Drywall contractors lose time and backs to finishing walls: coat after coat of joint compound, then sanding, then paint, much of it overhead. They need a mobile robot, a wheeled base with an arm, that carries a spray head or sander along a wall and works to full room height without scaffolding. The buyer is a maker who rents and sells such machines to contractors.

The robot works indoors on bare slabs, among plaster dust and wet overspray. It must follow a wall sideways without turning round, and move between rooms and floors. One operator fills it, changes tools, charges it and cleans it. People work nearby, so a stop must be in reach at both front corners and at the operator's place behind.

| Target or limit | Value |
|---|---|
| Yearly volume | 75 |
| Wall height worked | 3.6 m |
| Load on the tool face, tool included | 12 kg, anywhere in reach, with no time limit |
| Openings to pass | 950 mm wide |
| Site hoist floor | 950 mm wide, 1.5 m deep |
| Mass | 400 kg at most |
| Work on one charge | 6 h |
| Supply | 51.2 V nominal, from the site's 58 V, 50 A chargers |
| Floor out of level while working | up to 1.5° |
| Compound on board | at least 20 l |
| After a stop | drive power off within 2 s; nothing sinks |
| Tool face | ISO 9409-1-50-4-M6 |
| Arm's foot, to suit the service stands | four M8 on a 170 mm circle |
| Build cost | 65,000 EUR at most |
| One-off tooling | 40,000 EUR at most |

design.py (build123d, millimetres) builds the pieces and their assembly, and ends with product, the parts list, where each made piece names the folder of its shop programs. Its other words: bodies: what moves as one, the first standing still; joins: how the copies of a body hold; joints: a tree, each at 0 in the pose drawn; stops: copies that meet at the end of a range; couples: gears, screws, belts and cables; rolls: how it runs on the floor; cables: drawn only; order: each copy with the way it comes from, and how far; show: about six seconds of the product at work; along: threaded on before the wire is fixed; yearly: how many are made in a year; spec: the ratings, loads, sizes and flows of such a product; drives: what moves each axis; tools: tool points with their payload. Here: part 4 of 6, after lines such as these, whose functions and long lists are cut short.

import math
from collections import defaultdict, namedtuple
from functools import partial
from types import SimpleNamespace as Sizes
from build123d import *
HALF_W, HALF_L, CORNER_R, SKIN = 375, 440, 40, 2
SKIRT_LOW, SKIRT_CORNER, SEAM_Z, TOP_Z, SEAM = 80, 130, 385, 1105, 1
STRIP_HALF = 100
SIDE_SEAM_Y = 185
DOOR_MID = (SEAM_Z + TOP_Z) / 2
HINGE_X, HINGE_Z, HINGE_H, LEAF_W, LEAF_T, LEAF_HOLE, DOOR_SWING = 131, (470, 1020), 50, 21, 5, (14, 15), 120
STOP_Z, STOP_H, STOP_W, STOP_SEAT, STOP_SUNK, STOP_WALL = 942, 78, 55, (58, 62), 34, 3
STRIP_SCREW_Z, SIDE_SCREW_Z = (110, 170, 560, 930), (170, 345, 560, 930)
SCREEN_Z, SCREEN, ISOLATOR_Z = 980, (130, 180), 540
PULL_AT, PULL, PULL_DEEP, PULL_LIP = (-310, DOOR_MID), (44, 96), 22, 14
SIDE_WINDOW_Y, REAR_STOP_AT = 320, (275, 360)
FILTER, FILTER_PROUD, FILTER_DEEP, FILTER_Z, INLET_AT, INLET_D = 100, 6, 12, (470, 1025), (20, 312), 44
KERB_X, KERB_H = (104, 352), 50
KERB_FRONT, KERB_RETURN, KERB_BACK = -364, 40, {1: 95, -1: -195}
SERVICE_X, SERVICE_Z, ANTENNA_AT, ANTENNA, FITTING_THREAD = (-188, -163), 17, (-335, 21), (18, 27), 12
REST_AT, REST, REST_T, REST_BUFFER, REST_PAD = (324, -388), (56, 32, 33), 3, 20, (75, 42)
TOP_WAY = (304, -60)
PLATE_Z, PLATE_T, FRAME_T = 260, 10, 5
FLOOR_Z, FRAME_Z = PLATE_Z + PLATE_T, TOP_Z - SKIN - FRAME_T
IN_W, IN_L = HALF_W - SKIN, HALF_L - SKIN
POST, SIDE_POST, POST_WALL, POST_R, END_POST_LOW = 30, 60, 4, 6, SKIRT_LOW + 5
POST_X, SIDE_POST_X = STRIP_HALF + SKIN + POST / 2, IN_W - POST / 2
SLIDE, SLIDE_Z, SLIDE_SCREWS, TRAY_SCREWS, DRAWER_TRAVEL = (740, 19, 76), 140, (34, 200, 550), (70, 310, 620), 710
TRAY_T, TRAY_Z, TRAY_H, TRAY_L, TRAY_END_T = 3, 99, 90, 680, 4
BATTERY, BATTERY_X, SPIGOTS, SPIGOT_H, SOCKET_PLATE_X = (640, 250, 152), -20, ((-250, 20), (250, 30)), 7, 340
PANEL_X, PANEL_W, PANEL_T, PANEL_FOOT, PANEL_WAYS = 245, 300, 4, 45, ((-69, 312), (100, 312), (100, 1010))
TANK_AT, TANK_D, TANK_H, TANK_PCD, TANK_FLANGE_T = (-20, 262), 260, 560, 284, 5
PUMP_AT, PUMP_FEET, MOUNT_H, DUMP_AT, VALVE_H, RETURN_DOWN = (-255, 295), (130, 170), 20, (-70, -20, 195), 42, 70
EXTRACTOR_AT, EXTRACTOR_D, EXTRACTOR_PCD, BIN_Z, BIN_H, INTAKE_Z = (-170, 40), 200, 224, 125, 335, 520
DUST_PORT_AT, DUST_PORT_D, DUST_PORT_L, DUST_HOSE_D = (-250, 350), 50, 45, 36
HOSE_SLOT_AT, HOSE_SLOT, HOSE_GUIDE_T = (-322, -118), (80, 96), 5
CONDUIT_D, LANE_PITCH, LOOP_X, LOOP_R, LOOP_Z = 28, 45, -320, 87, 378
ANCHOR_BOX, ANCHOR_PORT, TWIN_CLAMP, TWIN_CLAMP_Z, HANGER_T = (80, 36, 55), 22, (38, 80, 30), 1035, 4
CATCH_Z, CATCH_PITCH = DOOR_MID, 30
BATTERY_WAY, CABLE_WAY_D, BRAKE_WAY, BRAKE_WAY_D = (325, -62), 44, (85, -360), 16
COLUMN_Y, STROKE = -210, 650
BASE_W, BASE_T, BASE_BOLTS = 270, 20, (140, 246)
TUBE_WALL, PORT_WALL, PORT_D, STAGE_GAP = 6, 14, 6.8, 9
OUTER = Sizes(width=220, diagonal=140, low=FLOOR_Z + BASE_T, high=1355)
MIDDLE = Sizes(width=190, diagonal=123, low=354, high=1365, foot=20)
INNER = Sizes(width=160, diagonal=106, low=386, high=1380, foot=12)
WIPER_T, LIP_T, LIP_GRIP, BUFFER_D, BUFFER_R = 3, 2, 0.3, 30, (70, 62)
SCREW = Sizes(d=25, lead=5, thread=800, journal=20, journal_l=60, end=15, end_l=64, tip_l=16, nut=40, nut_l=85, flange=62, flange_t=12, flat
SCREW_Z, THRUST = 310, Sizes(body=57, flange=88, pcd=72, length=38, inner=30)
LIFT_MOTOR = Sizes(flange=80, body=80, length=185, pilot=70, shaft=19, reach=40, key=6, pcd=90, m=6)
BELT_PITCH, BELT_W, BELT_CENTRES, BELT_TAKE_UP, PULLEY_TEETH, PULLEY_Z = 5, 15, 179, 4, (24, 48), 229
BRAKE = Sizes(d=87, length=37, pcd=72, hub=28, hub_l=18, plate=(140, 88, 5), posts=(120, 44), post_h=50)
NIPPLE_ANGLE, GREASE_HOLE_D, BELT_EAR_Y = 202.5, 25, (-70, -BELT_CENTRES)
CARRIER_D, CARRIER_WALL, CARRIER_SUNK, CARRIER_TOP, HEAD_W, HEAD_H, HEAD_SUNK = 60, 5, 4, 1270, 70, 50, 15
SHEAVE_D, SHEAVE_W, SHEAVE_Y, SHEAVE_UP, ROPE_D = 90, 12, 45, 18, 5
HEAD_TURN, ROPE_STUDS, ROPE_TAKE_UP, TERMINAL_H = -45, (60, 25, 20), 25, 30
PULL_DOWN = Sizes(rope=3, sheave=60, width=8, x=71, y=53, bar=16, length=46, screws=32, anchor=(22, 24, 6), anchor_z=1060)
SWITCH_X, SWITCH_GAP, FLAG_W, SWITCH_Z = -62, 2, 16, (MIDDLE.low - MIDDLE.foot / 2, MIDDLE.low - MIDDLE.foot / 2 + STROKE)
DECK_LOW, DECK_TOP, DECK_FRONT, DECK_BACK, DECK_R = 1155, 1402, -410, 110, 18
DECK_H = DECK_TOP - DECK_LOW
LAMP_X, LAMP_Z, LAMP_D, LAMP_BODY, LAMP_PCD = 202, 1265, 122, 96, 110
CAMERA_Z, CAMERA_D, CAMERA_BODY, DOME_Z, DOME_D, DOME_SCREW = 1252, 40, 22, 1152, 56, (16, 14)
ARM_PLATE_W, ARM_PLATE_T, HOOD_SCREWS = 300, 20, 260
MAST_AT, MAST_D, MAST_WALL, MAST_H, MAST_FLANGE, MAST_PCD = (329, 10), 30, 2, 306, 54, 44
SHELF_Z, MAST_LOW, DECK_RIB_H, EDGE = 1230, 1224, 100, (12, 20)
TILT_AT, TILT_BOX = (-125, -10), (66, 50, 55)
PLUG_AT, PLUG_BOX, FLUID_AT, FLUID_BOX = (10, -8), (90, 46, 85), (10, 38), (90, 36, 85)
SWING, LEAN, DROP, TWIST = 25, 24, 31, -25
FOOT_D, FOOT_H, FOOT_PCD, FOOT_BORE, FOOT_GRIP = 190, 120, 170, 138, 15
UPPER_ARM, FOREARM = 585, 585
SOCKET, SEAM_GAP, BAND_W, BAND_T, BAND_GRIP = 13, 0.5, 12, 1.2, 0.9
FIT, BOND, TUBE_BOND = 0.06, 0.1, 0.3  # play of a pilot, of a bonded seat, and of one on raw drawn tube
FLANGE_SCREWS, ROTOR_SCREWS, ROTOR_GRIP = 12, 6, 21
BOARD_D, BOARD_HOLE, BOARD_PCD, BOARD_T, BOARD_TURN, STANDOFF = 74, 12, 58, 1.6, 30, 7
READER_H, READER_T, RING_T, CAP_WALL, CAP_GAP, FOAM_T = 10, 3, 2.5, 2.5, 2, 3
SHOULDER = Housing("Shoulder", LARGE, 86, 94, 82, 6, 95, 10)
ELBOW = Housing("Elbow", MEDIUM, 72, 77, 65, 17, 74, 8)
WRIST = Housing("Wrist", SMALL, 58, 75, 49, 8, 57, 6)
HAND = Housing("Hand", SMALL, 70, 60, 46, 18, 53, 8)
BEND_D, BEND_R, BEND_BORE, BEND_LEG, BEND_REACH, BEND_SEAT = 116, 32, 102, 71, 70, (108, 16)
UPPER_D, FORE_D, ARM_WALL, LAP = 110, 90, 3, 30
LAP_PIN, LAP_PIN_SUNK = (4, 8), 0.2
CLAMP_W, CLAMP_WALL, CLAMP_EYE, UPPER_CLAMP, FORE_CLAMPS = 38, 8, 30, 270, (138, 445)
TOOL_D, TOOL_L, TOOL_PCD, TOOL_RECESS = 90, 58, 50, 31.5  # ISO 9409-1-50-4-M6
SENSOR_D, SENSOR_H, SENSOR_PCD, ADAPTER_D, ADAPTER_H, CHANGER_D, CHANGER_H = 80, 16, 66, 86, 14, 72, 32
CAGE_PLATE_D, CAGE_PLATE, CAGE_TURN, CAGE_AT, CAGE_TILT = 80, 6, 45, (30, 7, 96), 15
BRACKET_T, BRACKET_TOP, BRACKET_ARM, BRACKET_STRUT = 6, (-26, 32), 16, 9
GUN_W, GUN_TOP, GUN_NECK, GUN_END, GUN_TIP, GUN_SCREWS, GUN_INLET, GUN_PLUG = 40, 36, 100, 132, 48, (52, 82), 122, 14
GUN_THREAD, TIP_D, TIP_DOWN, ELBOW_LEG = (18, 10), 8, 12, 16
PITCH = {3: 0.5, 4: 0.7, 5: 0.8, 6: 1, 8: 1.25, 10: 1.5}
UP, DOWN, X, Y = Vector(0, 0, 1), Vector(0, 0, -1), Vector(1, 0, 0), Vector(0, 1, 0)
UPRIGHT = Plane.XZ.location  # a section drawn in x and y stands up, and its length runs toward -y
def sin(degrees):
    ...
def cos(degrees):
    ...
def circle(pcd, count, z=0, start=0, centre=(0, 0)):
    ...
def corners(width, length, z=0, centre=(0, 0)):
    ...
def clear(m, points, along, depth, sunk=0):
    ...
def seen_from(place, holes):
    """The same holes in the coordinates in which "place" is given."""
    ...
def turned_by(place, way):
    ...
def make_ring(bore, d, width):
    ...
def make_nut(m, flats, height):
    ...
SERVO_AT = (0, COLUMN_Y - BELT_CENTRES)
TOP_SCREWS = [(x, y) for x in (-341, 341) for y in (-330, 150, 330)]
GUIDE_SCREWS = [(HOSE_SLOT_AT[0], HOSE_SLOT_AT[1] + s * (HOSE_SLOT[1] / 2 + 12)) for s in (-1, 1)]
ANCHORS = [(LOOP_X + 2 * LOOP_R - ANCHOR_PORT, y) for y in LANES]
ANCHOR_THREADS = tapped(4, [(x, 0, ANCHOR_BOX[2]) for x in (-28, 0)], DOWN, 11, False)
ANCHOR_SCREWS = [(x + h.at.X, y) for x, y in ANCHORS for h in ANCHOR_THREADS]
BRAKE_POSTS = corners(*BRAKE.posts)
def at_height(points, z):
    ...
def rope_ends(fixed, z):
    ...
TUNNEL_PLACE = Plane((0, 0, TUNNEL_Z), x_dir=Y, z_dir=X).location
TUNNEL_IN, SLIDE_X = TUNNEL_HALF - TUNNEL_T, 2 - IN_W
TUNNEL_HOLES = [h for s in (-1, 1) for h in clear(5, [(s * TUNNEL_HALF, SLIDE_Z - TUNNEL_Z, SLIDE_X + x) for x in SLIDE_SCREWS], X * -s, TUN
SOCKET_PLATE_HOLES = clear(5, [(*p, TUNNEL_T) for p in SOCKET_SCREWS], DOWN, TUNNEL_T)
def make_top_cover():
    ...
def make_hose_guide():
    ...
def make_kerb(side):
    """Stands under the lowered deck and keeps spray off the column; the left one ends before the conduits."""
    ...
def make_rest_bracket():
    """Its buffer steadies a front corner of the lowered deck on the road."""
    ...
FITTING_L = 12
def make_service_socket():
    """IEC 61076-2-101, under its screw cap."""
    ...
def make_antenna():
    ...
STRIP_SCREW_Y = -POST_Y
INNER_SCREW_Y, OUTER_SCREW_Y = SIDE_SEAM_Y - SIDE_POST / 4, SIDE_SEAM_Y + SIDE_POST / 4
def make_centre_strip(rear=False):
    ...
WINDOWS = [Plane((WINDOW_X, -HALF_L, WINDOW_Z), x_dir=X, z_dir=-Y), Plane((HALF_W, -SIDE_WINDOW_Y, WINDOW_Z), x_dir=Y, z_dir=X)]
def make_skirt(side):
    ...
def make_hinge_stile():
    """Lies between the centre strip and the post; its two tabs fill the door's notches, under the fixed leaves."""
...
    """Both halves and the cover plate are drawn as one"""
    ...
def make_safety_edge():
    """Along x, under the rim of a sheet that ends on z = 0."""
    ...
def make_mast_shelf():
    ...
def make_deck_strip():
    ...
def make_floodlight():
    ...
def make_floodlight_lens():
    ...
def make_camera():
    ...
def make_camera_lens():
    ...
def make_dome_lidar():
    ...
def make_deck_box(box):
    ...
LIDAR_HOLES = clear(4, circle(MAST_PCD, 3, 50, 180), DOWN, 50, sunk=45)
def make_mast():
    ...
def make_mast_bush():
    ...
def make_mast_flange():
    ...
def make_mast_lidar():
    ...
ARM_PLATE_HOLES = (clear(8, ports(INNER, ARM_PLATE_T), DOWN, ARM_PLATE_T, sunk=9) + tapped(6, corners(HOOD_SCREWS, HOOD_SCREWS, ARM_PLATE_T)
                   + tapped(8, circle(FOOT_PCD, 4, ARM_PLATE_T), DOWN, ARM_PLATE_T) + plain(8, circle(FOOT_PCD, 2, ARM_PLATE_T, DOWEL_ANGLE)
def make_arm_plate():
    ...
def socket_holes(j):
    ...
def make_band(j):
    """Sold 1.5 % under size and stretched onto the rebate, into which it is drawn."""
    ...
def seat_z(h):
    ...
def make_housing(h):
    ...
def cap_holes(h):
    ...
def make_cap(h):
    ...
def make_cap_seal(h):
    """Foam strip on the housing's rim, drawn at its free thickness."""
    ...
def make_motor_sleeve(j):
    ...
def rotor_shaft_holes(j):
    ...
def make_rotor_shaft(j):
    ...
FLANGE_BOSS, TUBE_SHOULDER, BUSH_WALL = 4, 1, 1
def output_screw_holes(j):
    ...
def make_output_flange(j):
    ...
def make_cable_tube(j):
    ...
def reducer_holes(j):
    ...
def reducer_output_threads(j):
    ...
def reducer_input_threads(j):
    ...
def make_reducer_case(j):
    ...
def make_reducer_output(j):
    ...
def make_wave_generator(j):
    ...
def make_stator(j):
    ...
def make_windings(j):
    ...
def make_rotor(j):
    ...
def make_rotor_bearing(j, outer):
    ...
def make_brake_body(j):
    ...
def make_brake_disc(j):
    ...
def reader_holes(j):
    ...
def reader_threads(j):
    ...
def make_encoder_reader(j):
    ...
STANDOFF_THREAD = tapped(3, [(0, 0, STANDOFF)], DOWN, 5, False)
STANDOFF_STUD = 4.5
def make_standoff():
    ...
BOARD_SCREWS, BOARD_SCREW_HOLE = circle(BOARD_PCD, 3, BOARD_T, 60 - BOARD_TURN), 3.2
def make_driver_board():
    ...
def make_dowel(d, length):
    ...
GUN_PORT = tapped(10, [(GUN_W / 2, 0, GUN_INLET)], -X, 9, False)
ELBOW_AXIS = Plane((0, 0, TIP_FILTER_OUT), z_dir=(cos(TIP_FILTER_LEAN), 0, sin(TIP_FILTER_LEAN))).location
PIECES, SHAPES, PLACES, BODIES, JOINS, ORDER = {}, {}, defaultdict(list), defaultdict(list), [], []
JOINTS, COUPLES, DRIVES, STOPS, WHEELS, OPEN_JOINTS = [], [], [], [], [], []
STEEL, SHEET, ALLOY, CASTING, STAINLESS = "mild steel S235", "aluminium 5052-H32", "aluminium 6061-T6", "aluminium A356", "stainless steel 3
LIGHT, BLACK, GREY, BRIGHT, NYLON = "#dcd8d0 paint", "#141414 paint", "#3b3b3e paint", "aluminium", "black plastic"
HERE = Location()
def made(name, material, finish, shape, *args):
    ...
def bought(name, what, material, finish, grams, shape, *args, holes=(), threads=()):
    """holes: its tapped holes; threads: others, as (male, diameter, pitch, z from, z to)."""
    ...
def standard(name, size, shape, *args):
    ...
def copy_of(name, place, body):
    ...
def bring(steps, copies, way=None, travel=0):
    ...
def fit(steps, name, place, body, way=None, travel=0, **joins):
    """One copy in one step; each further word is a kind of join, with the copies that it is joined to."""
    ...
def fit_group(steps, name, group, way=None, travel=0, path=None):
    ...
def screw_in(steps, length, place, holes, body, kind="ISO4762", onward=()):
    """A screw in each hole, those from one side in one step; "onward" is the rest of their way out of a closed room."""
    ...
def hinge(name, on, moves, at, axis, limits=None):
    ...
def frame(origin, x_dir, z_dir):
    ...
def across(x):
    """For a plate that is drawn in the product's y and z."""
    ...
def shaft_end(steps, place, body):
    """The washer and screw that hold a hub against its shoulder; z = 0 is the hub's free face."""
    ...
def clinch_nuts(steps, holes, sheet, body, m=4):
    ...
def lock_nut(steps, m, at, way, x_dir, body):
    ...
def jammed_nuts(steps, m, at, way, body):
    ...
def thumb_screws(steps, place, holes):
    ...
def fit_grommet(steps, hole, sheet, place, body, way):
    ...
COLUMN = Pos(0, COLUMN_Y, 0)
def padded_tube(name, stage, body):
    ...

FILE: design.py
def fit_sheave(steps, name, piece, what, size, seat, grams, screw, head, way):
    place = frame(seat.at, UP, -seat.along)
    wheel = copy_of(bought(piece, what, "steel", "zinc steel", grams[0], make_sheave, size, True), place, name)
    bring(steps, [wheel, copy_of(bought(f"{piece} hub", what, "bearing steel", "steel", grams[1], make_sheave, size, False), place, "middle stage")], way, 50)
    screw_in(steps, screw, place, clear(size.m, [(0, 0, sheave_hub(size))], DOWN, sheave_hub(size)), "middle stage", head)
    hinge(name, "middle stage", name, seat.at, -seat.along)


def rope_stud(name, m, stud, rope):
    what = f"swaged stud M{m} x {stud} with hexagon socket, for {rope} mm wire rope"
    return bought(name, what, STAINLESS, "steel", round(m * m * (stud + TERMINAL_H) / 140), make_rope_terminal, m, stud, threads=[(True, m, PITCH[m], 0, -stud)])


def build_screw_brake():
    post = bought("Brake post", f"hexagon standoff M6 x {BRAKE.post_h}, male and female", STEEL, "zinc steel", 33, make_brake_post, holes=BRAKE_POST_THREAD, threads=[(True, 6, 1, 0, PLATE_T)])
    bring(ORDER, [copy_of(post, COLUMN * Pos(p), "base") for p in at_height(BRAKE_POSTS, PLATE_Z)], DOWN, 15)
    place, what = COLUMN * Pos(0, 0, BRAKE_Z), f"spring-applied brake 4 N m, 24 V 20 W, keyed bore {SCREW.end}, {BRAKE.d} x {BRAKE.length}"
    fit(ORDER, made("Brake plate", STEEL, "zinc steel", make_brake_plate), place, "base", DOWN, 40)
    screw_in(ORDER, 12, place, BRAKE_PLATE_HOLES, "base")
    bring(ORDER, [copy_of(bought("Screw brake", what, "steel", "zinc steel", 950, make_screw_brake, False), place, "base"),
                  copy_of(bought("Screw brake disc", what, "steel disc with linings", "blackened steel", 130, make_screw_brake, True), place, "lift screw")], DOWN, 40)
    screw_in(ORDER, 30, place, BRAKE_HOLES, "base")
    shaft_end(ORDER, COLUMN * Pos(0, 0, BRAKE_HUB_Z), "lift screw")


def buffer(height):
    return bought(f"Buffer {height}", f"polyurethane buffer {BUFFER_D} x {height}, 90 Shore A, with M6 stud", "polyurethane", "black rubber", 6 + height, make_buffer, height, threads=[(True, 6, 1, 0, -12)])


def build_lift():
    column, nut_at, screw_at = [], COLUMN * Pos(0, 0, MIDDLE.low - MIDDLE.foot), COLUMN * Pos(0, 0, SCREW_Z)
    base_at, inner_at = COLUMN * Pos(0, 0, FLOOR_Z), COLUMN * Pos(0, 0, INNER.low - INNER.foot)
    foot = fit(column, made("Middle foot", ALLOY, BRIGHT, make_middle_foot), nut_at, "middle stage")
    what = "rolled ball screw 25 x 5 with flanged nut and machined ends, thread 800 long, 17 kN"
    screw = copy_of(bought("Ball screw", what, "bearing steel", "steel", 3094, make_ball_screw, holes=SCREW_END_THREAD, threads=[(True, SCREW.journal, 1, -SCREW.journal_l, -THRUST.length)]), screw_at, "lift screw")
    nut = copy_of(bought("Ball nut", what, "bearing steel", "steel", 572, make_ball_nut, holes=NIPPLE_THREAD), nut_at, "middle stage")
    bring(column, [screw, nut], DOWN, 820)
    screw_in(column, 25, nut_at, NUT_HOLES, "middle stage")
    nipple = bought("Grease nipple", "cone-headed grease nipple with M6 thread", "steel", "zinc steel", 3, make_grease_nipple, threads=[(True, 6, 1, 0, -5.5)])
    fit(column, nipple, nut_at * frame(NIPPLE_THREAD[0].at, UP, NIPPLE_WAY), "middle stage", NIPPLE_WAY, 10)
    place = nut_at * RETURN_BLOCK_PLACE
    fit(column, made("Return block", STEEL, "zinc steel", make_return_block), place, "middle stage", DOWN, 20)
    screw_in(column, 25, place, RETURN_BLOCK_SCREWS, "middle stage")
    fit_sheave(column, "return sheave", "Return sheave", "rope sheave 60 mm with ball bearing, 2 kN", RETURN_SHEAVE, seen_from(place, RETURN_AXLE)[0], (120, 30), 25, "ISO7380", DOWN)
    fit(column, made("Screw guide", "acetal (POM)", "white plastic", make_screw_guide), screw_at * Pos(0, 0, SCREW.thread), "lift screw", UP, 20)
    shaft_end(column, screw_at * Pos(0, 0, SCREW.thread + GUIDE_H) * Rot(180, 0, 0), "lift screw")
    fit(column, standard("Dowel 3x10", "ISO2338 3x10", make_dowel, 3, 10), nut_at * Pos(CARRIER_PIN + UP * (MIDDLE.foot - CARRIER_SUNK - 5)), "middle stage", UP, 12, press=foot)
    fit(column, made("Carrier tube", ALLOY, BRIGHT, make_carrier_tube), COLUMN * Pos(0, 0, MIDDLE.low - CARRIER_SUNK), "middle stage", UP, 800, glue=foot)
    upper_buffers = [fit(column, buffer(INNER.low - INNER.foot - MIDDLE.low), nut_at * Pos(p), "middle stage", UP, 20) for p in buffers(MIDDLE.foot)]
    steps = []
    inner_foot = fit(steps, made("Inner foot", ALLOY, BRIGHT, make_inner_foot), inner_at, "deck")
    for p in rope_ends(False, INNER.foot):
        fit(steps, rope_stud("Rope terminal", 8, ROPE_STUDS[1], ROPE_D), inner_at * Pos(p), "deck", UP, 30)
        jammed_nuts(steps, 8, inner_at.position + p + DOWN * INNER.foot, DOWN, "deck")
    fit(steps, rope_stud("Pull-down terminal", 4, ROPE_STUDS[2], PULL_DOWN.rope), inner_at * Pos(PULL_DOWN_AT) * Rot(180, 0, 0), "deck", DOWN, 25)
    jammed_nuts(steps, 4, inner_at.position + PULL_DOWN_AT + UP * INNER.foot, UP, "deck")
    fit_group(column, "inner foot", steps, UP, 940)
    steps, head_at = [], COLUMN * Pos(0, 0, CARRIER_TOP - HEAD_SUNK) * Rot(0, 0, HEAD_TURN)
    fit(steps, made("Carrier head", ALLOY, BRIGHT, make_carrier_head), head_at, "middle stage")
    for name, seat in zip(("front sheave", "rear sheave"), seen_from(head_at, HEAD_THREADS)):
        fit_sheave(steps, name, "Sheave", "rope sheave 90 mm with ball bearing, 5 kN", HOIST_SHEAVE, seat, (420, 45), 35, "ISO4762", -seat.along)
    fit_group(column, "carrier head", steps, UP, 60)
    screw_in(column, 10, head_at, HEAD_SCREWS, "middle stage")
    steps, _, inner_pads = padded_tube("Inner tube", INNER, "deck")
    fit_group(column, "inner tube", steps, UP, 980)
    screw_in(column, 35, inner_at, clear(8, ports(INNER, 0), UP, INNER.foot), "deck", onward=[DOWN * 50])
    steps, _, middle_pads = padded_tube("Middle tube", MIDDLE, "middle stage")
    fit_group(column, "middle tube", steps, UP, 1040)
    screw_in(column, 35, nut_at, clear(8, ports(MIDDLE, 0), UP, MIDDLE.foot, sunk=9), "middle stage")
    steps, what = [], "flanged fixed bearing unit for a 20 mm ball screw journal, paired angular contact bearings"
    fit(steps, made("Column base", ALLOY, BRIGHT, make_column_base), base_at, "base")
    bring(steps, [copy_of(bought("Thrust bearing housing", what, "steel", "blackened steel", 900, make_thrust_bearing, True), screw_at, "base"),
                  copy_of(bought("Thrust bearing inner", what, "bearing steel", "steel", 140, make_thrust_bearing, False), screw_at, "lift screw")], UP, 30)
    screw_in(steps, 25, screw_at, THRUST_HOLES, "base")
    lower_buffers = [fit(steps, buffer(MIDDLE.low - MIDDLE.foot - OUTER.low), base_at * Pos(p), "base", UP, 20) for p in buffers(BASE_T, True)]
    fit_group(column, "column base", steps, DOWN, 160)
    for p in rope_ends(True, BASE_T + ROPE_TAKE_UP):  # let down from its sheave; its nut draws up all three ropes, and is reached from under the chassis
        adjuster = copy_of(rope_stud("Rope adjuster", 8, ROPE_STUDS[0], ROPE_D), base_at * Pos(p), "base")
        column.append({"put": [adjuster], "path": [[0, 0, 800], [0, -math.copysign(22, p.X), 0], [0, 0, 400]]})
        jammed_nuts(column, 8, base_at.position + Vector(p.X, p.Y, 0), DOWN, "base")
    fit(column, bought("Lock nut", "precision lock nut M20 x 1", "steel", "blackened steel", 45, make_ring, SCREW.journal, 32, 12, threads=[(False, SCREW.journal, 1, 0, 12)]), screw_at * Pos(0, 0, -THRUST.length - 12), "lift screw", DOWN, 100)
    steps, outer, outer_pads = padded_tube("Outer tube", OUTER, "base")
    fit(steps, made("Rope anchor", STEEL, "zinc steel", make_rope_anchor), COLUMN * ROPE_ANCHOR_PLACE, "base", UP, 320)
    screw_in(steps, 12, COLUMN, ANCHOR_WALL_HOLES, "base", "ISO7380")
    plug_in = bought("Grease plug", f"push-in vent plug with foam filter, for a {GREASE_HOLE_D} mm hole", "rubber EPDM", "black rubber", 3, make_grease_plug)
    fit(steps, plug_in, COLUMN * frame(GREASE_AT, Y, -X), "base", -X, 10, press=outer)
    fit_group(column, "outer tube", steps, UP, 1120)
    screw_in(column, 35, base_at, BASE_UNDER_HOLES, "base")
    for name, stage, within, body in (("Outer wiper", OUTER, MIDDLE, "base"), ("Middle wiper", MIDDLE, INNER, "middle stage")):
        fit(column, made(f"{name} lip", "rubber NBR", "black rubber", make_wiper_lip, stage, within), COLUMN * Pos(0, 0, stage.high), body, UP, 40)
        fit(column, made(f"{name} frame", SHEET, BLACK, make_wiper_frame, stage, within), COLUMN * Pos(0, 0, stage.high + LIP_T), body, UP, 40)
        screw_in(column, 20, COLUMN, clear(8, ports(stage, stage.high + LIP_T + WIPER_T), DOWN, WIPER_T), body, "ISO7380")
    fit_group(ORDER, "column", column, UP, 940)
    screw_in(ORDER, 30, base_at, clear(10, corners(*BASE_BOLTS, BASE_T), DOWN, BASE_T), "base")
    for z in SWITCH_Z:
        switch = bought("Limit switch", "inductive proximity switch M12 x 1 with lock nut, flush, 4 mm on all metals, 24 V", "brass", "nickel", 25, make_limit_switch, threads=[(True, 12, 1, 0, -TUBE_WALL)])
        fit(ORDER, switch, COLUMN * frame((OUTER.width / 2, SWITCH_X, z), Y, X), "base", X, 15)
    motor, what = Pos(*SERVO_AT, FLOOR_Z), "servo motor 48 V 750 W, 2.4 N m, 3000 rpm, 4 N m brake, absolute encoder"
    servo = [copy_of(bought("Lift motor case", what, "aluminium", BLACK, 3500, make_servo_case, LIFT_MOTOR), motor, "base"),
             copy_of(bought("Lift motor shaft", what, "steel", "steel", 200, make_servo_shaft, LIFT_MOTOR, holes=shaft_thread(LIFT_MOTOR)), motor, "lift motor")]
    ORDER.append({"put": servo, "path": [[0, 0, 50], [0, -100, 0]]})
    screw_in(ORDER, 30, motor, servo_holes(LIFT_MOTOR), "base", onward=[UP * 190, -Y * 140])
    for p in circle(LIFT_MOTOR.pcd, 4, PLATE_Z - 1.6, 45, SERVO_AT):
        fit(ORDER, standard("Washer M6", "ISO7089 M6", make_ring, 6.4, 12, 1.6), Pos(p), "base", DOWN, 14)
        lock_nut(ORDER, LIFT_MOTOR.m, p, DOWN, X, "base")
    pulleys = []
    for name, teeth, bore, key, hub, y, body in (("Motor pulley", PULLEY_TEETH[0], LIFT_MOTOR.shaft, LIFT_MOTOR.key, 0, SERVO_AT[1], "lift motor"),
                                                 ("Screw pulley", PULLEY_TEETH[1], SCREW.end, 5, PULLEY_Z - BRAKE_HUB_Z - BRAKE.hub_l, COLUMN_Y, "lift screw")):
        piece = bought(name, f"timing pulley HTD 5M, {teeth} teeth, keyed bore {bore}", "aluminium", BRIGHT, 5 * teeth + hub, make_pulley, teeth, bore, key, hub)
        pulleys.append(fit(ORDER, piece, Pos(0, y, PULLEY_Z), body, DOWN, 75))
        hinge(body, "base", body, (0, y, PULLEY_Z), UP)
    shaft_end(ORDER, Pos(*SERVO_AT, PULLEY_Z), "lift motor")
    belt = copy_of(bought("Lift belt", "timing belt HTD 540-5M-15", "rubber", "black rubber", 35, make_belt), COLUMN * Pos(0, 0, PULLEY_Z + 3), "base")
    ORDER.append({"put": [belt], "in_place": "wound"})  # it goes on with the motor's pulley, and the motor is then slid back and tightened
    fit(ORDER, made("Belt guard", "PA12", NYLON, make_belt_guard), COLUMN, "base", DOWN, 190)
    screw_in(ORDER, 12, COLUMN, BELT_GUARD_HOLES, "base")
    build_screw_brake()
    for name, on, moves in (("lift", "base", "middle stage"), ("lift top", "middle stage", "deck")):
        JOINTS.append({"name": name, "type": "slide", "on": on, "moves": moves, "at": [0, COLUMN_Y, OUTER.high], "axis": [0, 0, 1], "range": [0, STROKE]})
    COUPLES.extend([{"follows": "lift screw", "drive": "lift", "ratio": -360 / SCREW.lead, "between": [screw, nut], "unit": True},
                    {"follows": "lift motor", "drive": "lift screw", "between": pulleys, "belt": belt},
                    {"follows": "lift top", "drive": "lift", "ratio": 1, "cable": True}])
    STOPS.extend([{"joint": "lift", "at": 0, "between": [foot, lower_buffers[0]]}, {"joint": "lift", "at": STROKE, "between": [middle_pads[-2], outer_pads[0]]},
                  {"joint": "lift top", "at": 0, "between": [inner_foot, upper_buffers[0]]}, {"joint": "lift top", "at": STROKE, "between": [inner_pads[-2], middle_pads[0]]}])
    DRIVES.append({"joint": "lift", "by": servo, "rated": 5400, "peak": 8000, "speed": 45, "brake": True})  # at the nut, the peak as the drive limits it; the deck rises twice as far and as fast


def build_battery():
    place = across(SOCKET_PLATE_X)
    fit(ORDER, bought("Battery socket", "floating drawer connector 2 x 150 A 80 V with data contacts", "PA6", NYLON, 320, make_battery_socket, holes=BATTERY_SOCKET_THREADS), place, "base", -X, 730)
    screw_in(ORDER, 12, place, SOCKET_PLATE_HOLES, "base")
    steps, body, what = [], "battery drawer", "pair of telescopic slides {} x {} x {}, full extension, 200 kg, locking in and out".format(*SLIDE)
    tray = fit(steps, made("Battery tray", SHEET, BLACK, make_battery_tray), TRAY_PLACE, body)
    end = fit(steps, made("Tray end", SHEET, BLACK, make_tray_end), across(-IN_W), body, -X, 20, weld=tray)
    clinch_nuts(steps, seen_from(across(-IN_W), TRAY_END_NUTS), end, body)
    for side, name in ((-1, "Front slide rail"), (1, "Rear slide rail")):
        place = frame((SLIDE_X, side * TUNNEL_IN, SLIDE_Z), X, Y * -side)
        slide = [copy_of(bought(name, what, "steel", "zinc steel", 1300, make_slide, True, side, holes=SLIDE_THREADS), place, body),
                 copy_of(bought("Slide body", what, "steel", "zinc steel", 2300, make_slide, False, 0, holes=SLIDE_BODY_THREADS), place, "base")]
        bring(steps, slide, Y * side, 20)
    screw_in(steps, 8, TRAY_PLACE, TRAY_HOLES, body, "ISO7380")
    place = frame((-IN_W, 0, 0), -Y, -X)
    fit(steps, made("Battery hatch", SHEET, LIGHT, make_battery_hatch), place, body, -X, 20)
    screw_in(steps, 8, place, HATCH_HOLES, body, "ISO7380")
    pack = bought("Battery", "exchangeable lithium iron phosphate battery 51.2 V 105 Ah, 150 A, with protection board and thermistors", "steel", "#26303a paint", 55000, make_battery)
    fit(steps, pack, Pos(BATTERY_X, 0, TRAY_Z + TRAY_T), body, UP, 120, rests=tray)
    fit_group(ORDER, body, steps, -X, 720)
    screw_in(ORDER, 8, TUNNEL_PLACE, TUNNEL_HOLES, "base")
    JOINTS.append({"name": body, "type": "slide", "on": "base", "moves": body, "at": [SLIDE_X, 0, SLIDE_Z], "axis": [-1, 0, 0], "range": [0, DRAWER_TRAVEL], "holds_by": slide})
    STOPS.extend({"joint": body, "at": at, "between": slide} for at in (0, DRAWER_TRAVEL))


def build_bay():
    fit(ORDER, made("Bay wall", SHEET, BRIGHT, make_bay_wall), HERE, "base", X, 250)
    screw_in(ORDER, 6, HERE, BAY_HOLES, "base", "ISO7380")
    for entry in ENTRIES.values():
        fit_grommet(ORDER, CABLE_WAY_D, SKIN, entry.location, "base", entry.z_dir)
    steps = []
    fit(steps, made("Electrical plate", STEEL, "zinc steel", make_electrical_plate), PANEL_PLACE, "base")
    for way in PANEL_WAYS:
        fit_grommet(steps, CABLE_WAY_D, PANEL_T, unit_place(*way, 1), "base", -X)
    for name, (what, size, grams, spots) in UNITS.items():
        for spot in spots:
            fit(steps, bought(name, what, "aluminium", "#50545a paint", grams, make_unit, size), unit_place(*spot), "base", X * spot[2], 20)
            screw_in(steps, 8, unit_place(*spot), unit_holes(size), "base")
    fit_group(ORDER, "electrical plate", steps, X, 220)
    screw_in(ORDER, 12, PANEL_PLACE, PANEL_HOLES, "base")
    screw_in(ORDER, 8, PANEL_PLACE, PANEL_TOP_HOLES, "base")
    fit_grommet(ORDER, CABLE_WAY_D, PLATE_T, Pos(*BATTERY_WAY, FLOOR_Z), "base", UP)


ANTENNA_PLACE = frame((KERB_X[1], ANTENNA_AT[0], TOP_Z + ANTENNA_AT[1]), Y, X)
SERVICE_PLACES = [frame((x, KERB_FRONT, TOP_Z + SERVICE_Z), X, -Y) for x in SERVICE_X]


def build_top_cover():
    """Kerbs and brackets are TIG stitch welded on the cover, which is then powder coated."""
    steps, stud = [], [(True, FITTING_THREAD, 1, 0, -FITTING_L)]
    cover = fit(steps, made("Top cover", SHEET, BLACK, make_top_cover), Pos(0, 0, TOP_Z - SKIN), "base")
    rests = [Pos(side * REST_AT[0], REST_AT[1], TOP_Z) for side in (1, -1)]
    for side, hand in ((1, "Right"), (-1, "Left")):
        fit(steps, made(f"{hand} kerb", SHEET, BLACK, make_kerb, side), Pos(0, 0, TOP_Z), "base", UP, 20, weld=cover)
    for place in rests:
        fit(steps, made("Rest bracket", SHEET, BLACK, make_rest_bracket), place * UPRIGHT, "base", UP, 20, weld=cover)
    for place in rests:
        fit(steps, buffer(REST_BUFFER), place * Pos(0, 0, REST[2]), "base", UP, 20)
        lock_nut(steps, 6, place.position + UP * (REST[2] - REST_T), DOWN, X, "base")
    antenna = bought("Antenna", "stub antenna 2.4 and 5 GHz with M12 stud and coaxial lead", "ABS", NYLON, 14, make_antenna, threads=stud)
    socket = bought("Service socket", "M12 Ethernet panel socket with cap and lead", "brass", "nickel", 28, make_service_socket, threads=stud)
    nut = bought("Fitting nut", "panel nut M12 x 1", "brass", "nickel", 4, make_nut, FITTING_THREAD, 17, 4, threads=[(False, FITTING_THREAD, 1, 0, 4)])
    for fitting, place in zip((antenna, socket, socket), (ANTENNA_PLACE, *SERVICE_PLACES)):
        fit(steps, fitting, place, "base", turned_by(place, UP), 20)
        fit(steps, nut, place * Pos(0, 0, -SKIN - 4), "base", turned_by(place, DOWN), 20)
    fit_grommet(steps, CABLE_WAY_D, SKIN, Pos(*TOP_WAY, TOP_Z), "base", UP)
    stop_switch(steps, Pos(*REAR_STOP_AT, TOP_Z), SKIN, "base")  # at the operator's left hand
    fit_group(ORDER, "top cover", steps, UP, 360)

def build_equipment():
    place, what = Pos(*EXTRACTOR_AT, FLOOR_Z), "dust extractor 48 V 500 W, class M filter, with a pull-out 10 l bin"
    extractor = copy_of(bought("Dust extractor", what, "PP", "#6a6e74 plastic", 7900, make_extractor), place, "base")
    ORDER.append({"put": [extractor], "path": [[-80, 0, 0], [0, -15, 0], [-280, 0, 0]]})
    screw_in(ORDER, 16, place, EXTRACTOR_HOLES, "base", onward=[UP * 600, -X * 400])
    fit(ORDER, bought("Dust bin", "bin 10 l for the dust extractor", "PP", "#6a6e74 plastic", 600, make_dust_bin), place * Pos(0, 0, BIN_Z), "base", -X, 340, rests=extractor)
    mount = bought("Rubber mount", "rubber mount 30 x 20, M8 stud and M8 thread", "rubber", "black rubber", 45, make_rubber_mount, holes=MOUNT_THREAD, threads=[(True, 8, 1.25, 0, -PLATE_T)])
    bring(ORDER, [copy_of(mount, Pos(p), "base") for p in corners(*PUMP_FEET, FLOOR_Z, PUMP_AT)], UP, 15)
    place = Pos(*PUMP_AT, FLOOR_Z + MOUNT_H)
    fit(ORDER, bought("Pump", "airless piston pump 48 V 1100 W, 200 bar, with driver, filter and pressure sensor", "steel", "#2c4f86 paint", 19000, make_pump, holes=DUMP_THREAD), place, "base", Y, 260)
    screw_in(ORDER, 16, place, PUMP_HOLES, "base")
    valve = bought("Dump valve", "prime and relief valve 250 bar, normally open, solenoid 48 V 15 W, stainless wetted parts", "stainless steel", "steel", 520, make_dump_valve, threads=[(True, 10, PITCH[10], 0, -8)])
    fit(ORDER, valve, place * frame(DUMP_AT, X, Y), "base", Y, 15)
    build_top_cover()
    screw_in(ORDER, 8, HERE, clear(5, at_height(TOP_SCREWS, TOP_Z), DOWN, SKIN), "base", "ISO7380")
    for at, name, what, grams in zip(ANCHORS, ("Conduit box", "Conduit elbow"), ("junction box with a fitting for 28 mm conduit", "high-pressure elbow block 250 bar, 3/8 in ports, stainless wetted parts"), (220, 480)):
        anchor = copy_of(bought(name, what, "aluminium", GREY, grams, make_loop_anchor, holes=ANCHOR_THREADS), Pos(*at, FRAME_Z - ANCHOR_BOX[2]), "base")
        ORDER.append({"put": [anchor], "path": [[0, 0, -70], [0, 100, 0], [-260, 0, 0]]})
    screw_in(ORDER, 16, HERE, clear(4, at_height(ANCHOR_SCREWS, TOP_Z), DOWN, SKIN + FRAME_T), "base", "ISO7380")
    fit(ORDER, made("Hose guide", "PA12", NYLON, make_hose_guide), Pos(*HOSE_SLOT_AT, TOP_Z), "base", UP, 20)
    screw_in(ORDER, 12, HERE, clear(5, at_height(GUIDE_SCREWS, TOP_Z + HOSE_GUIDE_T), DOWN, HOSE_GUIDE_T), "base", "ISO7380")
    place = Pos(*DUST_PORT_AT, TOP_Z)
    fit(ORDER, bought("Dust port", "panel inlet with flap for 36 mm dust hose, M50 x 1.5", "PP", NYLON, 45, make_dust_port, threads=[(True, DUST_PORT_D, 1.5, 0, -BARREL_L)]), place, "base", UP, 50)
    fit(ORDER, bought("Dust port nut", "panel nut M50 x 1.5", "PA6", NYLON, 9, make_ring, DUST_PORT_D, 60, 8, threads=[(False, DUST_PORT_D, 1.5, 0, 8)]), place * Pos(0, 0, -SKIN - 8), "base", DOWN, 50)


def build_hopper():
    steps, place = [], Pos(*TANK_AT, TOP_Z)
    hopper = fit(steps, bought("Hopper", "conical hopper 25 l with level sensor and return port", "HDPE", "#202020 plastic", 2300, make_hopper, threads=[(True, 38, 1.5, 18 - TANK_H, -TANK_H)]), place, "base")
    fit(steps, bought("Hopper cock", "ball valve with a tail for 25 mm hose, M38 x 1.5", "PP", "#6a6e74 plastic", 110, make_hopper_cock, threads=[(False, 38, 1.5, 0, 18)]), place * Pos(0, 0, -TANK_H), "base", DOWN, 25)
    fit_group(ORDER, "hopper", steps, UP, TANK_H + 100)
    screw_in(ORDER, 12, place, TANK_HOLES, "base", "ISO7380")
    fit(ORDER, bought("Hopper lid", "slip-on lid 260 for the hopper", "HDPE", "#202020 plastic", 330, make_hopper_lid), place, "base", UP, 20, rests=hopper)


def panel_switch(steps, knob, contacts, place, thickness, body):
    out = turned_by(place, UP)
    fit(steps, knob, place, body, out, 50)
    fit(steps, contacts, place * Pos(0, 0, -thickness), body, -out, 20)


BARREL, BARREL_NUT = [(True, PANEL_THREAD, 1, 0, 1 - BARREL_L)], [(False, PANEL_THREAD, 1, 0, -12)]


def stop_switch(steps, place, thickness, body):
    panel_switch(steps, bought("Stop button", "emergency stop head 22 mm, 40 mm mushroom, twist release", "PA6", "#d8261c plastic", 35, make_stop_button, threads=BARREL),
                 bought("Stop contacts", "contact block with mounting nut, 2 NC, 24 V 3 A", "PA6", "#303030 plastic", 40, make_switch_block, 40, 44, threads=BARREL_NUT), place, thickness, body)


def mirrored(side, holes):
    return [h._replace(at=Vector(side * h.at.X, h.at.Y, h.at.Z), along=Vector(side * h.along.X, h.along.Y, h.along.Z)) for h in holes]


def build_door(side, hand):
    body, steps, inward = f"{hand.lower()} door", [], Vector(-side, 1, 0).normalized()
    post = Pos(side * SIDE_POST_X, -SIDE_SEAM_Y - SIDE_POST / 2, CATCH_Z) * Rot(0, 180 * (side < 0), 0)
    catch = fit(ORDER, bought("Door catch", "magnetic catch 30 N", "ABS", NYLON, 30, make_door_catch), post, "base", -Y, 20)
    screw_in(ORDER, 10, post, CATCH_HOLES, "base")
    door = fit(steps, made(f"{hand} door", SHEET, LIGHT, make_door, side), HERE, body)
    clinch_nuts(steps, mirrored(side, DOOR_NUTS), door, body)
    strike = fit(steps, bought("Door strike", "steel strike plate 13 x 40 for a magnetic catch", STEEL, "zinc steel", 6, make_door_strike), post, body, X * -side, 10, glue=door)
    fit(steps, bought("Door pull", "snap-in flush pull with lip, for a 44 x 96 cut-out in 2 mm sheet", "PA6", NYLON, 16, make_door_pull), frame((side * HALF_W, *PULL_AT), Y, X * side), body, X * side, 30, snap=door)
    corner = Pos(side * HALF_W, -HALF_L, STOP_Z) * Rot(0, 180 * (side < 0), 0)
    fit(steps, made("Stop pocket", "PA12", NYLON, make_stop_pocket), corner, body, -inward, 60)
    screw_in(steps, 6, corner, STOP_POCKET_HOLES, body, "ISO7380")
    diagonal = Vector(1, -1, 0).normalized()
    stop_switch(steps, corner * frame(-diagonal * STOP_FLOOR, UP, diagonal), STOP_WALL, body)
    fit_group(ORDER, body, steps, -Y, 280)
    for z in HINGE_Z:
        place, what = Pos(side * HINGE_X, -HALF_L - LEAF_T, z) * Rot(0, 180 * (side < 0), 0), "surface hinge 42 x 50 with a stop at 120 degrees"
        leaves = [copy_of(bought("Hinge frame leaf", what, "zinc", BLACK, 38, make_hinge_leaf, False), place, "base"), copy_of(bought("Hinge door leaf", what, "zinc", BLACK, 30, make_hinge_leaf, True), place, body)]
        bring(ORDER, leaves, -Y, 20)
        screw_in(ORDER, 12, place, leaf_holes(-1), "base")
        screw_in(ORDER, 10, place, leaf_holes(1), body)
    hinge(body, "base", body, (side * HINGE_X, -HALF_L - LEAF_T, DOOR_MID), DOWN * side, (0, DOOR_SWING))
    JOINTS[-1]["holds_by"] = [catch, strike]
    STOPS.extend([{"joint": body, "at": 0, "between": [strike, catch]}, {"joint": body, "at": DOOR_SWING, "between": leaves[::-1]}])


def build_pump_corner(place):
    steps, hatch = [], place * PUMP_DOOR_PLACE.location
    panel = fit(steps, made("Pump corner", SHEET, LIGHT, make_rear_corner, True), place, "base")
    clinch_nuts(steps, seen_from(place, PUMP_DOOR_NUTS), panel, "base")
    fit(steps, made("Pump hatch", SHEET, LIGHT, make_pump_hatch), hatch, "base", -X, 20)
    thumb_screws(steps, hatch, PUMP_DOOR_HOLES)
    fit_group(ORDER, "pump corner", steps, Y, 260)


def build_sides():
    place = frame((-IN_W, 0, 0), -Y, -X)
    fit(ORDER, made("Side panel", SHEET, LIGHT, make_side_panel), place, "base", -X, 20)
    thumb_screws(ORDER, place, SIDE_PANEL_HOLES)
    steps, place = [], across(IN_W)
    inlet = place * Pos(*INLET_AT, SKIN)
    fit(steps, made("Charge panel", SHEET, LIGHT, make_charge_panel), place, "base")
    fit(steps, bought("Charge inlet", "charge inlet 60 V 50 A with pilot contact and flap, M44 x 1.5", "PA6", NYLON, 60, make_charge_inlet, threads=[(True, INLET_D, 1.5, 0, -BARREL_L)]), inlet, "base", X, 20)
    fit(steps, bought("Charge inlet nut", "panel nut M44 x 1.5", "PA6", NYLON, 8, make_ring, INLET_D, 54, 8, threads=[(False, INLET_D, 1.5, 0, 8)]), inlet * Pos(0, 0, -SKIN - 8), "base", -X, 20)
    fit_group(ORDER, "charge panel", steps, X, 30)
    screw_in(ORDER, 6, place, CHARGE_PANEL_HOLES, "base", "ISO7380")
    steps = []
    panel = fit(steps, made("Electrical panel", SHEET, LIGHT, make_side_panel, True), place, "base")
    for z in FILTER_Z:
        fit(steps, bought("Air filter", "snap-in cabinet filter with G3 mat, IP54, for a 92 mm fan", "ABS", NYLON, 90, make_air_filter, holes=FILTER_THREADS), place * Pos(0, z, SKIN), "base", X, 20, snap=panel)
    fan = place * Pos(0, FILTER_Z[1], SKIN - FILTER_DEEP) * Rot(180, 0, 0)  # it blows inward
    fit(steps, bought("Fan", "fan 92 x 25, 24 V 3 W", "PBT-GF30", NYLON, 95, make_fan), fan, "base", -X, 20)
    screw_in(steps, 35, fan, FAN_HOLES, "base")
    fit_group(ORDER, "electrical panel", steps, X, 60)
    screw_in(ORDER, 6, place, SIDE_PANEL_HOLES, "base", "ISO7380")


def build_panels():
    hands = ((1, "Right"), (-1, "Left"))
    for rear in (True, False):
        end = Rot(0, 0, 180 * rear)
        out = turned_by(end, -Y)
        for side, hand in hands:
            steps = []
            fit(steps, made(f"{hand} skirt", SHEET, LIGHT, make_skirt, side), end, "base")
            for at, facing in [(Vector(side * w.origin.X, w.origin.Y, w.origin.Z), Vector(side * w.z_dir.X, w.z_dir.Y, 0)) for w in WINDOWS]:
                window = end * frame(at, UP.cross(facing), facing)
                fit(steps, bought("Obstacle sensor", "time-of-flight obstacle sensor 24 V 4 W, safety rated", "PC", NYLON, 210, make_obstacle_sensor, holes=SENSOR_THREADS), window, "base", turned_by(end, facing), 40)
                screw_in(steps, 6, window, clear(3, [h.at - UP * SKIN for h in SENSOR_THREADS], UP, SKIN), "base")
            fit_group(ORDER, f"{hand} skirt {'rear' if rear else 'front'}", steps, out, 260)
            screw_in(ORDER, 6, end, mirrored(side, clear(4, [(HALF_W, -OUTER_SCREW_Y, z) for z in SIDE_SCREW_Z[:2]], -X, SKIN)), "base", "ISO7380")
            upper = Pos(0, 0, DOOR_MID) * Rot(0, 180 * (side < 0), 0)
            if rear:
                build_pump_corner(end * upper) if side > 0 else fit(ORDER, made("Rear corner", SHEET, LIGHT, make_rear_corner), end * upper, "base", out, 260)
                screw_in(ORDER, 6, end, mirrored(side, clear(4, [(HALF_W, -OUTER_SCREW_Y, z) for z in SIDE_SCREW_Z[2:]], -X, SKIN)), "base", "ISO7380")
            else:
                fit(ORDER, made("Hinge stile", SHEET, LIGHT, make_hinge_stile), upper, "base", out, 70)
        steps = []
        fit(steps, made("Rear strip" if rear else "Centre strip", SHEET, BLACK, make_centre_strip, rear), end, "base")
        if rear:
            screen = end * Pos(0, -HALF_L, SCREEN_Z) * UPRIGHT
            fit(steps, bought("Operator screen", "touch screen 8 in, 24 V 10 W", "aluminium", "#101418 plastic", 900, make_operator_screen, holes=SCREEN_THREADS), screen, "base", out, 30)
            screw_in(steps, 8, screen, clear(4, at_height(SCREEN_SCREWS, -SKIN), UP, SKIN), "base")
            panel_switch(steps, bought("Isolator knob", "rotary knob 22 mm for a battery isolator", "PA6", "#d8261c plastic", 30, make_isolator_knob, threads=BARREL),
                         bought("Isolator", "battery isolator switch 150 A 60 V DC", "PA6", NYLON, 260, make_switch_block, 70, 60, threads=BARREL_NUT), end * Pos(0, -HALF_L, ISOLATOR_Z) * UPRIGHT, SKIN, "base")
        fit_group(ORDER, "rear strip" if rear else "centre strip", steps, out, 80)
        for side, _ in hands:
            holes = clear(4, [(side * (STRIP_HALF - SKIN), STRIP_SCREW_Y, z) for z in STRIP_SCREW_Z], X * side, SKIN)
            screw_in(ORDER, 8, end, holes[:2], "base", "ISO7380")  # from below
            screw_in(ORDER, 8, end, holes[2:], "base", "ISO7380", [Vector(side * 40, -120, 0), UP * 600] if rear else [Y * 35, X * side * 400])  # through the hopper's opening or a doorway
    build_sides()
    for side, hand in hands:
        build_door(side, hand)


def build_deck():
    place = COLUMN * Pos(0, 0, INNER.high)
    plate = fit(ORDER, made("Arm plate", ALLOY, BRIGHT, make_arm_plate), place, "deck", UP, 20)
    screw_in(ORDER, 35, place, [h for h in ARM_PLATE_HOLES if h.sunk], "deck")
    for h in [h for h in ARM_PLATE_HOLES if h.reamed]:
        fit(ORDER, standard("Dowel 8x20", "ISO2338 8x20", make_dowel, 8, 20), place * Pos(h.at + DOWN * h.depth), "deck", UP, 20, press=plate)
    steps = []
    hood = fit(steps, made("Deck hood", SHEET, BLACK, make_deck_hood), HOOD_PLACE, "deck")  # TIG welded to its faces, rib and shelf
    face = fit(steps, made("Deck front", SHEET, BLACK, make_deck_face, True), FACE_PLACE, "deck", -Y, 20, weld=hood)
    back = fit(steps, made("Deck back", SHEET, BLACK, make_deck_face, False), Pos(0, DECK_BACK, 0) * UPRIGHT, "deck", Y, 20, weld=hood)
    rib = fit(steps, made("Deck rib", SHEET, BLACK, make_deck_rib), Pos(0, DECK_RIB_Y, 0) * UPRIGHT, "deck", DOWN, 250, weld=hood)
    hanger = fit(steps, made("Conduit hanger", SHEET, BLACK, make_conduit_hanger), across(LOOP_X + TWIN_CLAMP[0] / 2), "deck", DOWN, 250, weld=[hood, rib])
    fit(steps, made("Conduit tab", SHEET, BLACK, make_conduit_tab), Pos(0, HOSE_SLOT_AT[1] + HANGER_T / 2, 0) * UPRIGHT, "deck", -X, 20, weld=hanger)
    for side in (-1, 1):
        place = Pos(side * IN_W, DECK_FRONT + SKIN, TOP_Z + REST[2] + REST_BUFFER + REST_T * (side < 0)) * Rot(0, 180 * (side < 0), 0)
        fit(steps, made("Rest pad", SHEET, BLACK, make_rest_pad), place, "deck", DOWN, 20, weld=[hood, face])
    shelf = fit(steps, made("Mast shelf", SHEET, BLACK, make_mast_shelf), Pos(0, 0, SHELF_Z), "deck", DOWN, 80, weld=[hood, back])
    place = Pos(LOOP_X, HOSE_SLOT_AT[1], TWIN_CLAMP_Z)
    fit(steps, bought("Twin clamp", "twin hose clamp DIN 3015-3 for 2 x 28 mm", "PP", NYLON, 75, make_twin_clamp), place, "deck", -X, 20)
    screw_in(steps, 50, place, TWIN_CLAMP_HOLE, "deck")
    lock_nut(steps, 6, place.position + X * (TWIN_CLAMP[0] / 2 + HANGER_T), X, Y, "deck")
    fit(steps, bought("Safety edge", "clip-on safety edge 12 x 20 for 2 mm sheet, 8.2 kOhm", "rubber EPDM", "black rubber", 190, make_safety_edge), Pos(0, DECK_BACK - SKIN / 2, DECK_LOW), "deck", DOWN, 20, clamp=back)
    fit(steps, made("Deck strip", SHEET, "#080808 paint", make_deck_strip), FACE_PLACE * Pos(0, 0, SKIN), "deck", -Y, 20, glue=face)
    for side in (-1, 1):
        lamp, what = FACE_PLACE * Pos(side * LAMP_X, LAMP_Z, SKIN), "LED floodlight lamp 24 V 30 W, flush mounted"
        bring(steps, [copy_of(bought("Floodlight", what, "aluminium", BLACK, 620, make_floodlight, holes=LAMP_THREADS), lamp, "deck"),
                      copy_of(bought("Floodlight lens", what, "PC", "#fffbe8 plastic", 50, make_floodlight_lens), lamp, "deck")], -Y, 70)
        screw_in(steps, 8, lamp, clear(4, [h.at - UP * SKIN for h in LAMP_THREADS], UP, SKIN), "deck", onward=[Y * 70, DOWN * 200])
    camera, what = FACE_PLACE * Pos(0, CAMERA_Z, 2 * SKIN), "depth camera in an M22 barrel, 24 V 3 W"
    bring(steps, [copy_of(bought("Camera", what, "aluminium", "steel", 90, make_camera, threads=BARREL), camera, "deck"), copy_of(bought("Camera lens", what, "glass", "#0a0a12 plastic", 4, make_camera_lens), camera, "deck")], -Y, 50)
    fit(steps, bought("Camera nut", "panel nut M22 x 1", "brass", "nickel", 10, make_ring, PANEL_THREAD, 30, 5, threads=[(False, PANEL_THREAD, 1, 0, 5)]), camera * Pos(0, 0, -2 * SKIN - 5), "deck", Y, 50)
    dome = FACE_PLACE * Pos(0, DOME_Z, 2 * SKIN)
    fit(steps, bought("Dome lidar", "hemispherical lidar 24 V 8 W", "PC", "#1c1c22 plastic", 230, make_dome_lidar, holes=DOME_THREADS), dome, "deck", -Y, 20)
    screw_in(steps, 8, dome, clear(3, [h.at - UP * 2 * SKIN for h in DOME_THREADS], UP, SKIN), "deck")
    for name, what, at, box, grams in (("Tilt sensor", "inertial and tilt sensor 24 V 1 W", TILT_AT, TILT_BOX, 180),
                                       ("Deck connector", "heavy-duty connector 48 V 16 A with 24 V, CAN, Ethernet and signal modules, side entry", PLUG_AT, PLUG_BOX, 480),
                                       ("Gun filter", "high-pressure filter manifold 250 bar, 3/8 in ports, stainless wetted parts", FLUID_AT, FLUID_BOX, 750)):
        fit(steps, bought(name, what, "aluminium", GREY, grams, make_deck_box, box, holes=BOX_THREADS[box]), Pos(*at, DECK_TOP), "deck", UP, 20)
    flange = made("Mast flange", ALLOY, BLACK, make_mast_flange)
    foot = fit(steps, flange, Pos(*MAST_AT, DECK_TOP), "deck", UP, 20)
    screw_in(steps, 8, HERE, clear(4, at_height(BOX_SCREW_AT, DECK_TOP - SKIN), UP, SKIN), "deck", onward=[DOWN * DECK_H])
    screw_in(steps, 8, HERE, clear(4, at_height(MAST_SCREW_AT, DECK_TOP - SKIN), UP, SKIN), "deck", onward=[DOWN * 20, -X * 120, DOWN * DECK_H])
    mast = fit(steps, made("Mast", ALLOY, BLACK, make_mast), Pos(*MAST_AT, MAST_LOW), "deck", UP, 210, glue=[foot, shelf])
    fit(steps, bought("Mast bush", "ribbed cable bush for 26 mm tube", "rubber EPDM", "black rubber", 7, make_mast_bush), Pos(*MAST_AT, MAST_LOW), "deck", DOWN, 20, press=mast)
    top = Pos(*MAST_AT, DECK_TOP + MAST_H)
    fit(steps, flange, top * Rot(180, 0, 0), "deck", UP, 30, glue=mast)
    fit(steps, bought("Mast lidar", "360 degree lidar 24 V 7 W", "aluminium", BLACK, 260, make_mast_lidar), top, "deck", UP, 20)
    screw_in(steps, 10, top, LIDAR_HOLES, "deck")
    fit_group(ORDER, "deck", steps, UP, 420)
    screw_in(ORDER, 12, HERE, clear(6, HOOD_SCREW_AT, DOWN, SKIN), "deck", "ISO7380")


# The arm as it stands: AHEAD lies in its plane, ACROSS along the shoulder's axis.
AHEAD, ACROSS = Vector(sin(SWING), -cos(SWING), 0), Vector(cos(SWING), sin(SWING), 0)
UPPER_WAY, FORE_WAY = AHEAD * sin(LEAN) + UP * cos(LEAN), AHEAD * sin(DROP) + DOWN * cos(DROP)
FOOT = COLUMN * Pos(0, 0, INNER.high + ARM_PLATE_T)
J1 = frame(FOOT.position + UP * (FOOT_H + SHOULDER.out), -ACROSS, DOWN)
J2 = frame(J1.position - ACROSS * (SHOULDER.branch + SHOULDER.out), UPPER_WAY, ACROSS)
J3 = frame(J2.position + UPPER_WAY * UPPER_ARM, -UPPER_WAY, ACROSS)
BEND = frame(J3.position + ACROSS * (ELBOW.out + BEND_LEG), FORE_WAY, -ACROSS)
J4 = frame(BEND.position + FORE_WAY * FOREARM, -FORE_WAY, -ACROSS)
J5 = frame(J4.position - ACROSS * (WRIST.out + WRIST.branch), ACROSS, -AHEAD)
J6 = frame(J5.position - AHEAD * (WRIST.out + HAND.branch), AHEAD, DOWN)
TOOL = frame(J6.position + DOWN * HAND.out, X, DOWN) * Rot(0, 0, TWIST)
CAGE = TOOL * Pos(0, 0, TOOL_L + SENSOR_H + ADAPTER_H + CHANGER_H)
HEAD = CAGE * Rot(0, 0, CAGE_TURN)  # the gun's bracket runs between the screws
BALL = HEAD * frame(CAGE_AT, (sin(CAGE_TILT), 0, -cos(CAGE_TILT)), (cos(CAGE_TILT), 0, sin(CAGE_TILT)))
GUN = HEAD * Pos(CAGE_AT[0], (BRACKET_T + GUN_W) / 2, 0)
GUN_ELBOW = GUN * frame(GUN_PORT[0].at, DOWN, X)
GUN_FILTER = GUN_ELBOW * ELBOW_AXIS * Pos(0, 0, ELBOW_LEG)
FOLD = 180 - DROP - LEAN
CLAMPS = [("upper arm", UPPER_D, J2 * frame((UPPER_CLAMP, 0, 0), (0, -sin(68), -cos(68)), -X)),
          *[("forearm", FORE_D, BEND * frame((x, 0, 0), (0, sin(turn), -cos(turn)), -X)) for x, turn in zip(FORE_CLAMPS, (-5, 10))]]


def build_joint(name, h, place, seam, case, output):
    """The steps that build one joint on the bench. "case" is the body of its housing, "output" that of its flange."""
    j, steps, rotor_body = h.joint, [], f"{name} rotor"
    seat, turned = place * Pos(0, 0, seat_z(h)), seam * Pos(0, 0, -j.seam)
    front = turned_by(place, UP)
    size, grams = j.name, j.grams
    housing = fit(steps, made(f"{h.name} housing", CASTING, GREY, make_housing, h), place, case)
    sleeve = fit(steps, made(f"{size} motor sleeve", ALLOY, BRIGHT, make_motor_sleeve, j), seat, case, front, 110)
    what, at = "thin section ball bearing {} x {} x {}".format(*j.bearing), seat * Pos(0, 0, j.wall_z - j.bearing[2])
    rings = [copy_of(bought(f"{size} bearing outer", what, "bearing steel", "steel", round(0.55 * grams[5]), make_rotor_bearing, j, True), at, case),
             copy_of(bought(f"{size} bearing inner", what, "bearing steel", "steel", round(0.45 * grams[5]), make_rotor_bearing, j, False), at, rotor_body)]
    bring(steps, rings, front, 110)
    motor, at = f"frameless torque motor {j.motor} x {j.stack}, bore {j.rotor_bore}, 48 V, {j.motor_nm} N m rated, {3 * j.motor_nm:.1f} N m peak", seat * Pos(0, 0, j.stack_z)
    heads = round(grams[3] * 2 * j.winding / (2 * j.winding + j.stack))
    stator = copy_of(bought(f"{size} stator", motor, "laminated silicon steel", "steel", grams[3] - heads, make_stator, j), at, case)
    bring(steps, [stator, copy_of(bought(f"{size} windings", motor, "copper, potted", "copper", heads, make_windings, j), at, case)], front, 100)
    shaft = fit(steps, made(f"{size} rotor shaft", "aluminium 7075-T6", BRIGHT, make_rotor_shaft, j), seat, rotor_body, front, 130, glue=rings[1])
    rotor = fit(steps, bought(f"{size} rotor", motor, "steel ring with neodymium magnets", "nickel", grams[4], make_rotor, j), at, rotor_body, front, 100, glue=shaft)
    JOINS.extend([[stator, sleeve, "glue"], [rings[0], sleeve, "glue"]])  # retaining compound, as for the rotor and the inner ring
    what = f"hollow-shaft strain wave reducer with output bearing, high-torque series, size {j.size}, {j.ratio} to 1, {j.rated} N m continuous, bore {j.bore}"
    reducer = [copy_of(bought(f"{size} reducer case", what, "alloy steel", "grey steel", grams[0], make_reducer_case, j), seat, case),
               copy_of(bought(f"{size} reducer output", what, "bearing steel", "steel", grams[1], make_reducer_output, j, holes=reducer_output_threads(j)), turned, output),
               copy_of(bought(f"{size} wave generator", what, "alloy steel", "steel", grams[2], make_wave_generator, j, holes=reducer_input_threads(j)), seat, rotor_body)]
    bring(steps, reducer, front, 70)
    screw_in(steps, j.screws[0], seat, reducer_holes(j), case)
    screw_in(steps, ROTOR_GRIP + 4, seat, rotor_shaft_holes(j), rotor_body)
    group = []
    flange = fit(group, made(f"{size} output flange", "aluminium 7075-T6", BRIGHT, make_output_flange, j), turned, output)
    tube = fit(group, made(f"{size} cable tube", STAINLESS, "steel", make_cable_tube, j), turned * Pos(0, 0, j.reader_z), output, -front, 15, glue=flange)
    fit_group(steps, f"{name} output", group, front, 170)
    screw_in(steps, j.screws[1], turned, output_screw_holes(j), output)
    at = turned * Pos(0, 0, j.shaft_z - 0.5 - RING_T)
    what = f"hollow spring-applied brake {j.brake_nm} N m, 48 V 6 W, bore {j.hub}"
    bring(steps, [copy_of(bought(f"{size} brake", what, "steel", "zinc steel", grams[6], make_brake_body, j), seat, case),
                  copy_of(bought(f"{size} brake disc", what, "steel disc with linings", "blackened steel", grams[6] // 12, make_brake_disc, j), seat, rotor_body)], -front, 100)
    fit(steps, bought(f"{size} motor encoder ring", f"magnetic encoder ring, bore {j.hub}, 17 bit", "ferrite on steel", "blackened steel", j.hub // 6, make_ring, j.hub, j.hub + 8, RING_T), seat * Pos(0, 0, j.shaft_z), rotor_body, -front, 100, glue=shaft)
    fit(steps, bought(f"{size} output encoder ring", f"magnetic encoder ring, bore {j.tube}, absolute 19 bit", "ferrite on steel", "blackened steel", j.tube // 4, make_ring, j.tube + 0.05, j.tube + 10, RING_T), at, output, -front, 100, glue=tube)
    group = []
    reader = fit(group, bought(f"{size} encoder reader", f"dual magnetic encoder reader {j.brake_d}, 5 V, BiSS-C", "aluminium", "#2a5a8a paint", j.brake_d, make_encoder_reader, j, holes=reader_threads(j)), seat, case)
    bush = bought(f"{size} tube bush", f"polymer plain bearing {j.tube} x {j.tube + 2 * BUSH_WALL} x {READER_T}", "acetal (POM)", "white plastic", j.tube / 75, make_ring, j.tube + FIT, j.tube + 2 * BUSH_WALL, READER_T)
    fit(group, bush, seat * Pos(0, 0, j.reader_z), case, -front, 10, press=reader)  # it centres the output encoder ring
    fit_group(steps, f"{name} reader", group, -front, 100)
    screw_in(steps, j.screws[2], seat, reader_holes(j), case)
    standoff = bought("Standoff", "hexagon standoff M3 x 7, male and female", "brass", "brass", 1.5, make_standoff, holes=STANDOFF_THREAD, threads=[(True, 3, 0.5, 0, -STANDOFF_STUD)])
    board = seat * Pos(0, 0, j.board_z) * Rot(180, 0, BOARD_TURN)
    bring(steps, [copy_of(standoff, board * Pos(p), case) for p in at_height(BOARD_SCREWS, -STANDOFF)], -front, 80)
    fit(steps, made("Joint driver board", "FR4", "green", make_driver_board), board, case, -front, 80)
    bring(steps, [copy_of(standoff, board * Pos(p), case) for p in BOARD_SCREWS], -front, 80)
    hinge(rotor_body, case, rotor_body, place.position, front)
    return steps, housing, reducer, [stator, rotor]

def close_joint(h, place, housing, body):
    """The cap goes on when the leads from both neighbours are plugged in."""
    back = turned_by(place, DOWN)
    fit(ORDER, bought(f"{h.name} cap seal", f"self-adhesive closed-cell EPDM foam strip 3 x {FOAM_T}", "foam", "black rubber", 1, make_cap_seal, h), place, body, back, 70, glue=housing)
    fit(ORDER, made(f"{h.name} cap", "PA12", NYLON, make_cap, h), place, body, back, 70)
    screw_in(ORDER, 6, place, cap_holes(h), body)


def close_seam(j, seam, body):
    """Radial screws through the socket, then the rubber band that covers them and seals the seam."""
    screw_in(ORDER, j.radial[2], seam, socket_holes(j), body)
    band = bought(f"{j.name} seam band", f"flat sealing band NBR, {BAND_W} wide, for a {j.branch_d} mm seam", "rubber NBR", "black rubber", j.branch_d // 14, make_band, j)
    ORDER.append({"put": [copy_of(band, seam * Pos(0, 0, 0.1 - SEAM_GAP), body)], "in_place": "opened"})  # it is endless, and is stretched over the link and rolled into place


def add_joint(name, h, place, seam, on, moves, axis, limits, speed, way):
    """Builds a joint, brings it to the arm from "way" and lists its axis. The first two turn their own housing."""
    own = name in ("J1", "J2")
    steps, housing, reducer, motor = build_joint(name, h, place, seam, *((moves, on) if own else (on, moves)))
    fit_group(ORDER, name, steps, way, 40)
    hinge(name, on, moves, place.position, axis, limits)
    OPEN_JOINTS.append((h, place, housing, moves if own else on))
    sense = (1 if own else -1) * round(turned_by(place, UP).dot(axis))
    COUPLES.append({"follows": f"{name} rotor", "drive": name, "ratio": sense * h.joint.ratio, "between": [reducer[2], reducer[1]], "unit": True})
    DRIVES.append({"joint": name, "by": motor, "rated": h.joint.rated, "peak": h.joint.peak, "speed": speed, "brake": True})  # within the reducer's limits for average and for repeated peak torque


def pin_lap(place, holes, into, body):
    for h in seen_from(place, holes):
        dowel = standard("Dowel {}x{}".format(*LAP_PIN), "ISO2338 {}x{}".format(*LAP_PIN), make_dowel, *LAP_PIN)
        fit(ORDER, dowel, Plane(h.at + h.along * LAP_PIN_SUNK, z_dir=h.along).location, body, -h.along, 10, press=into)
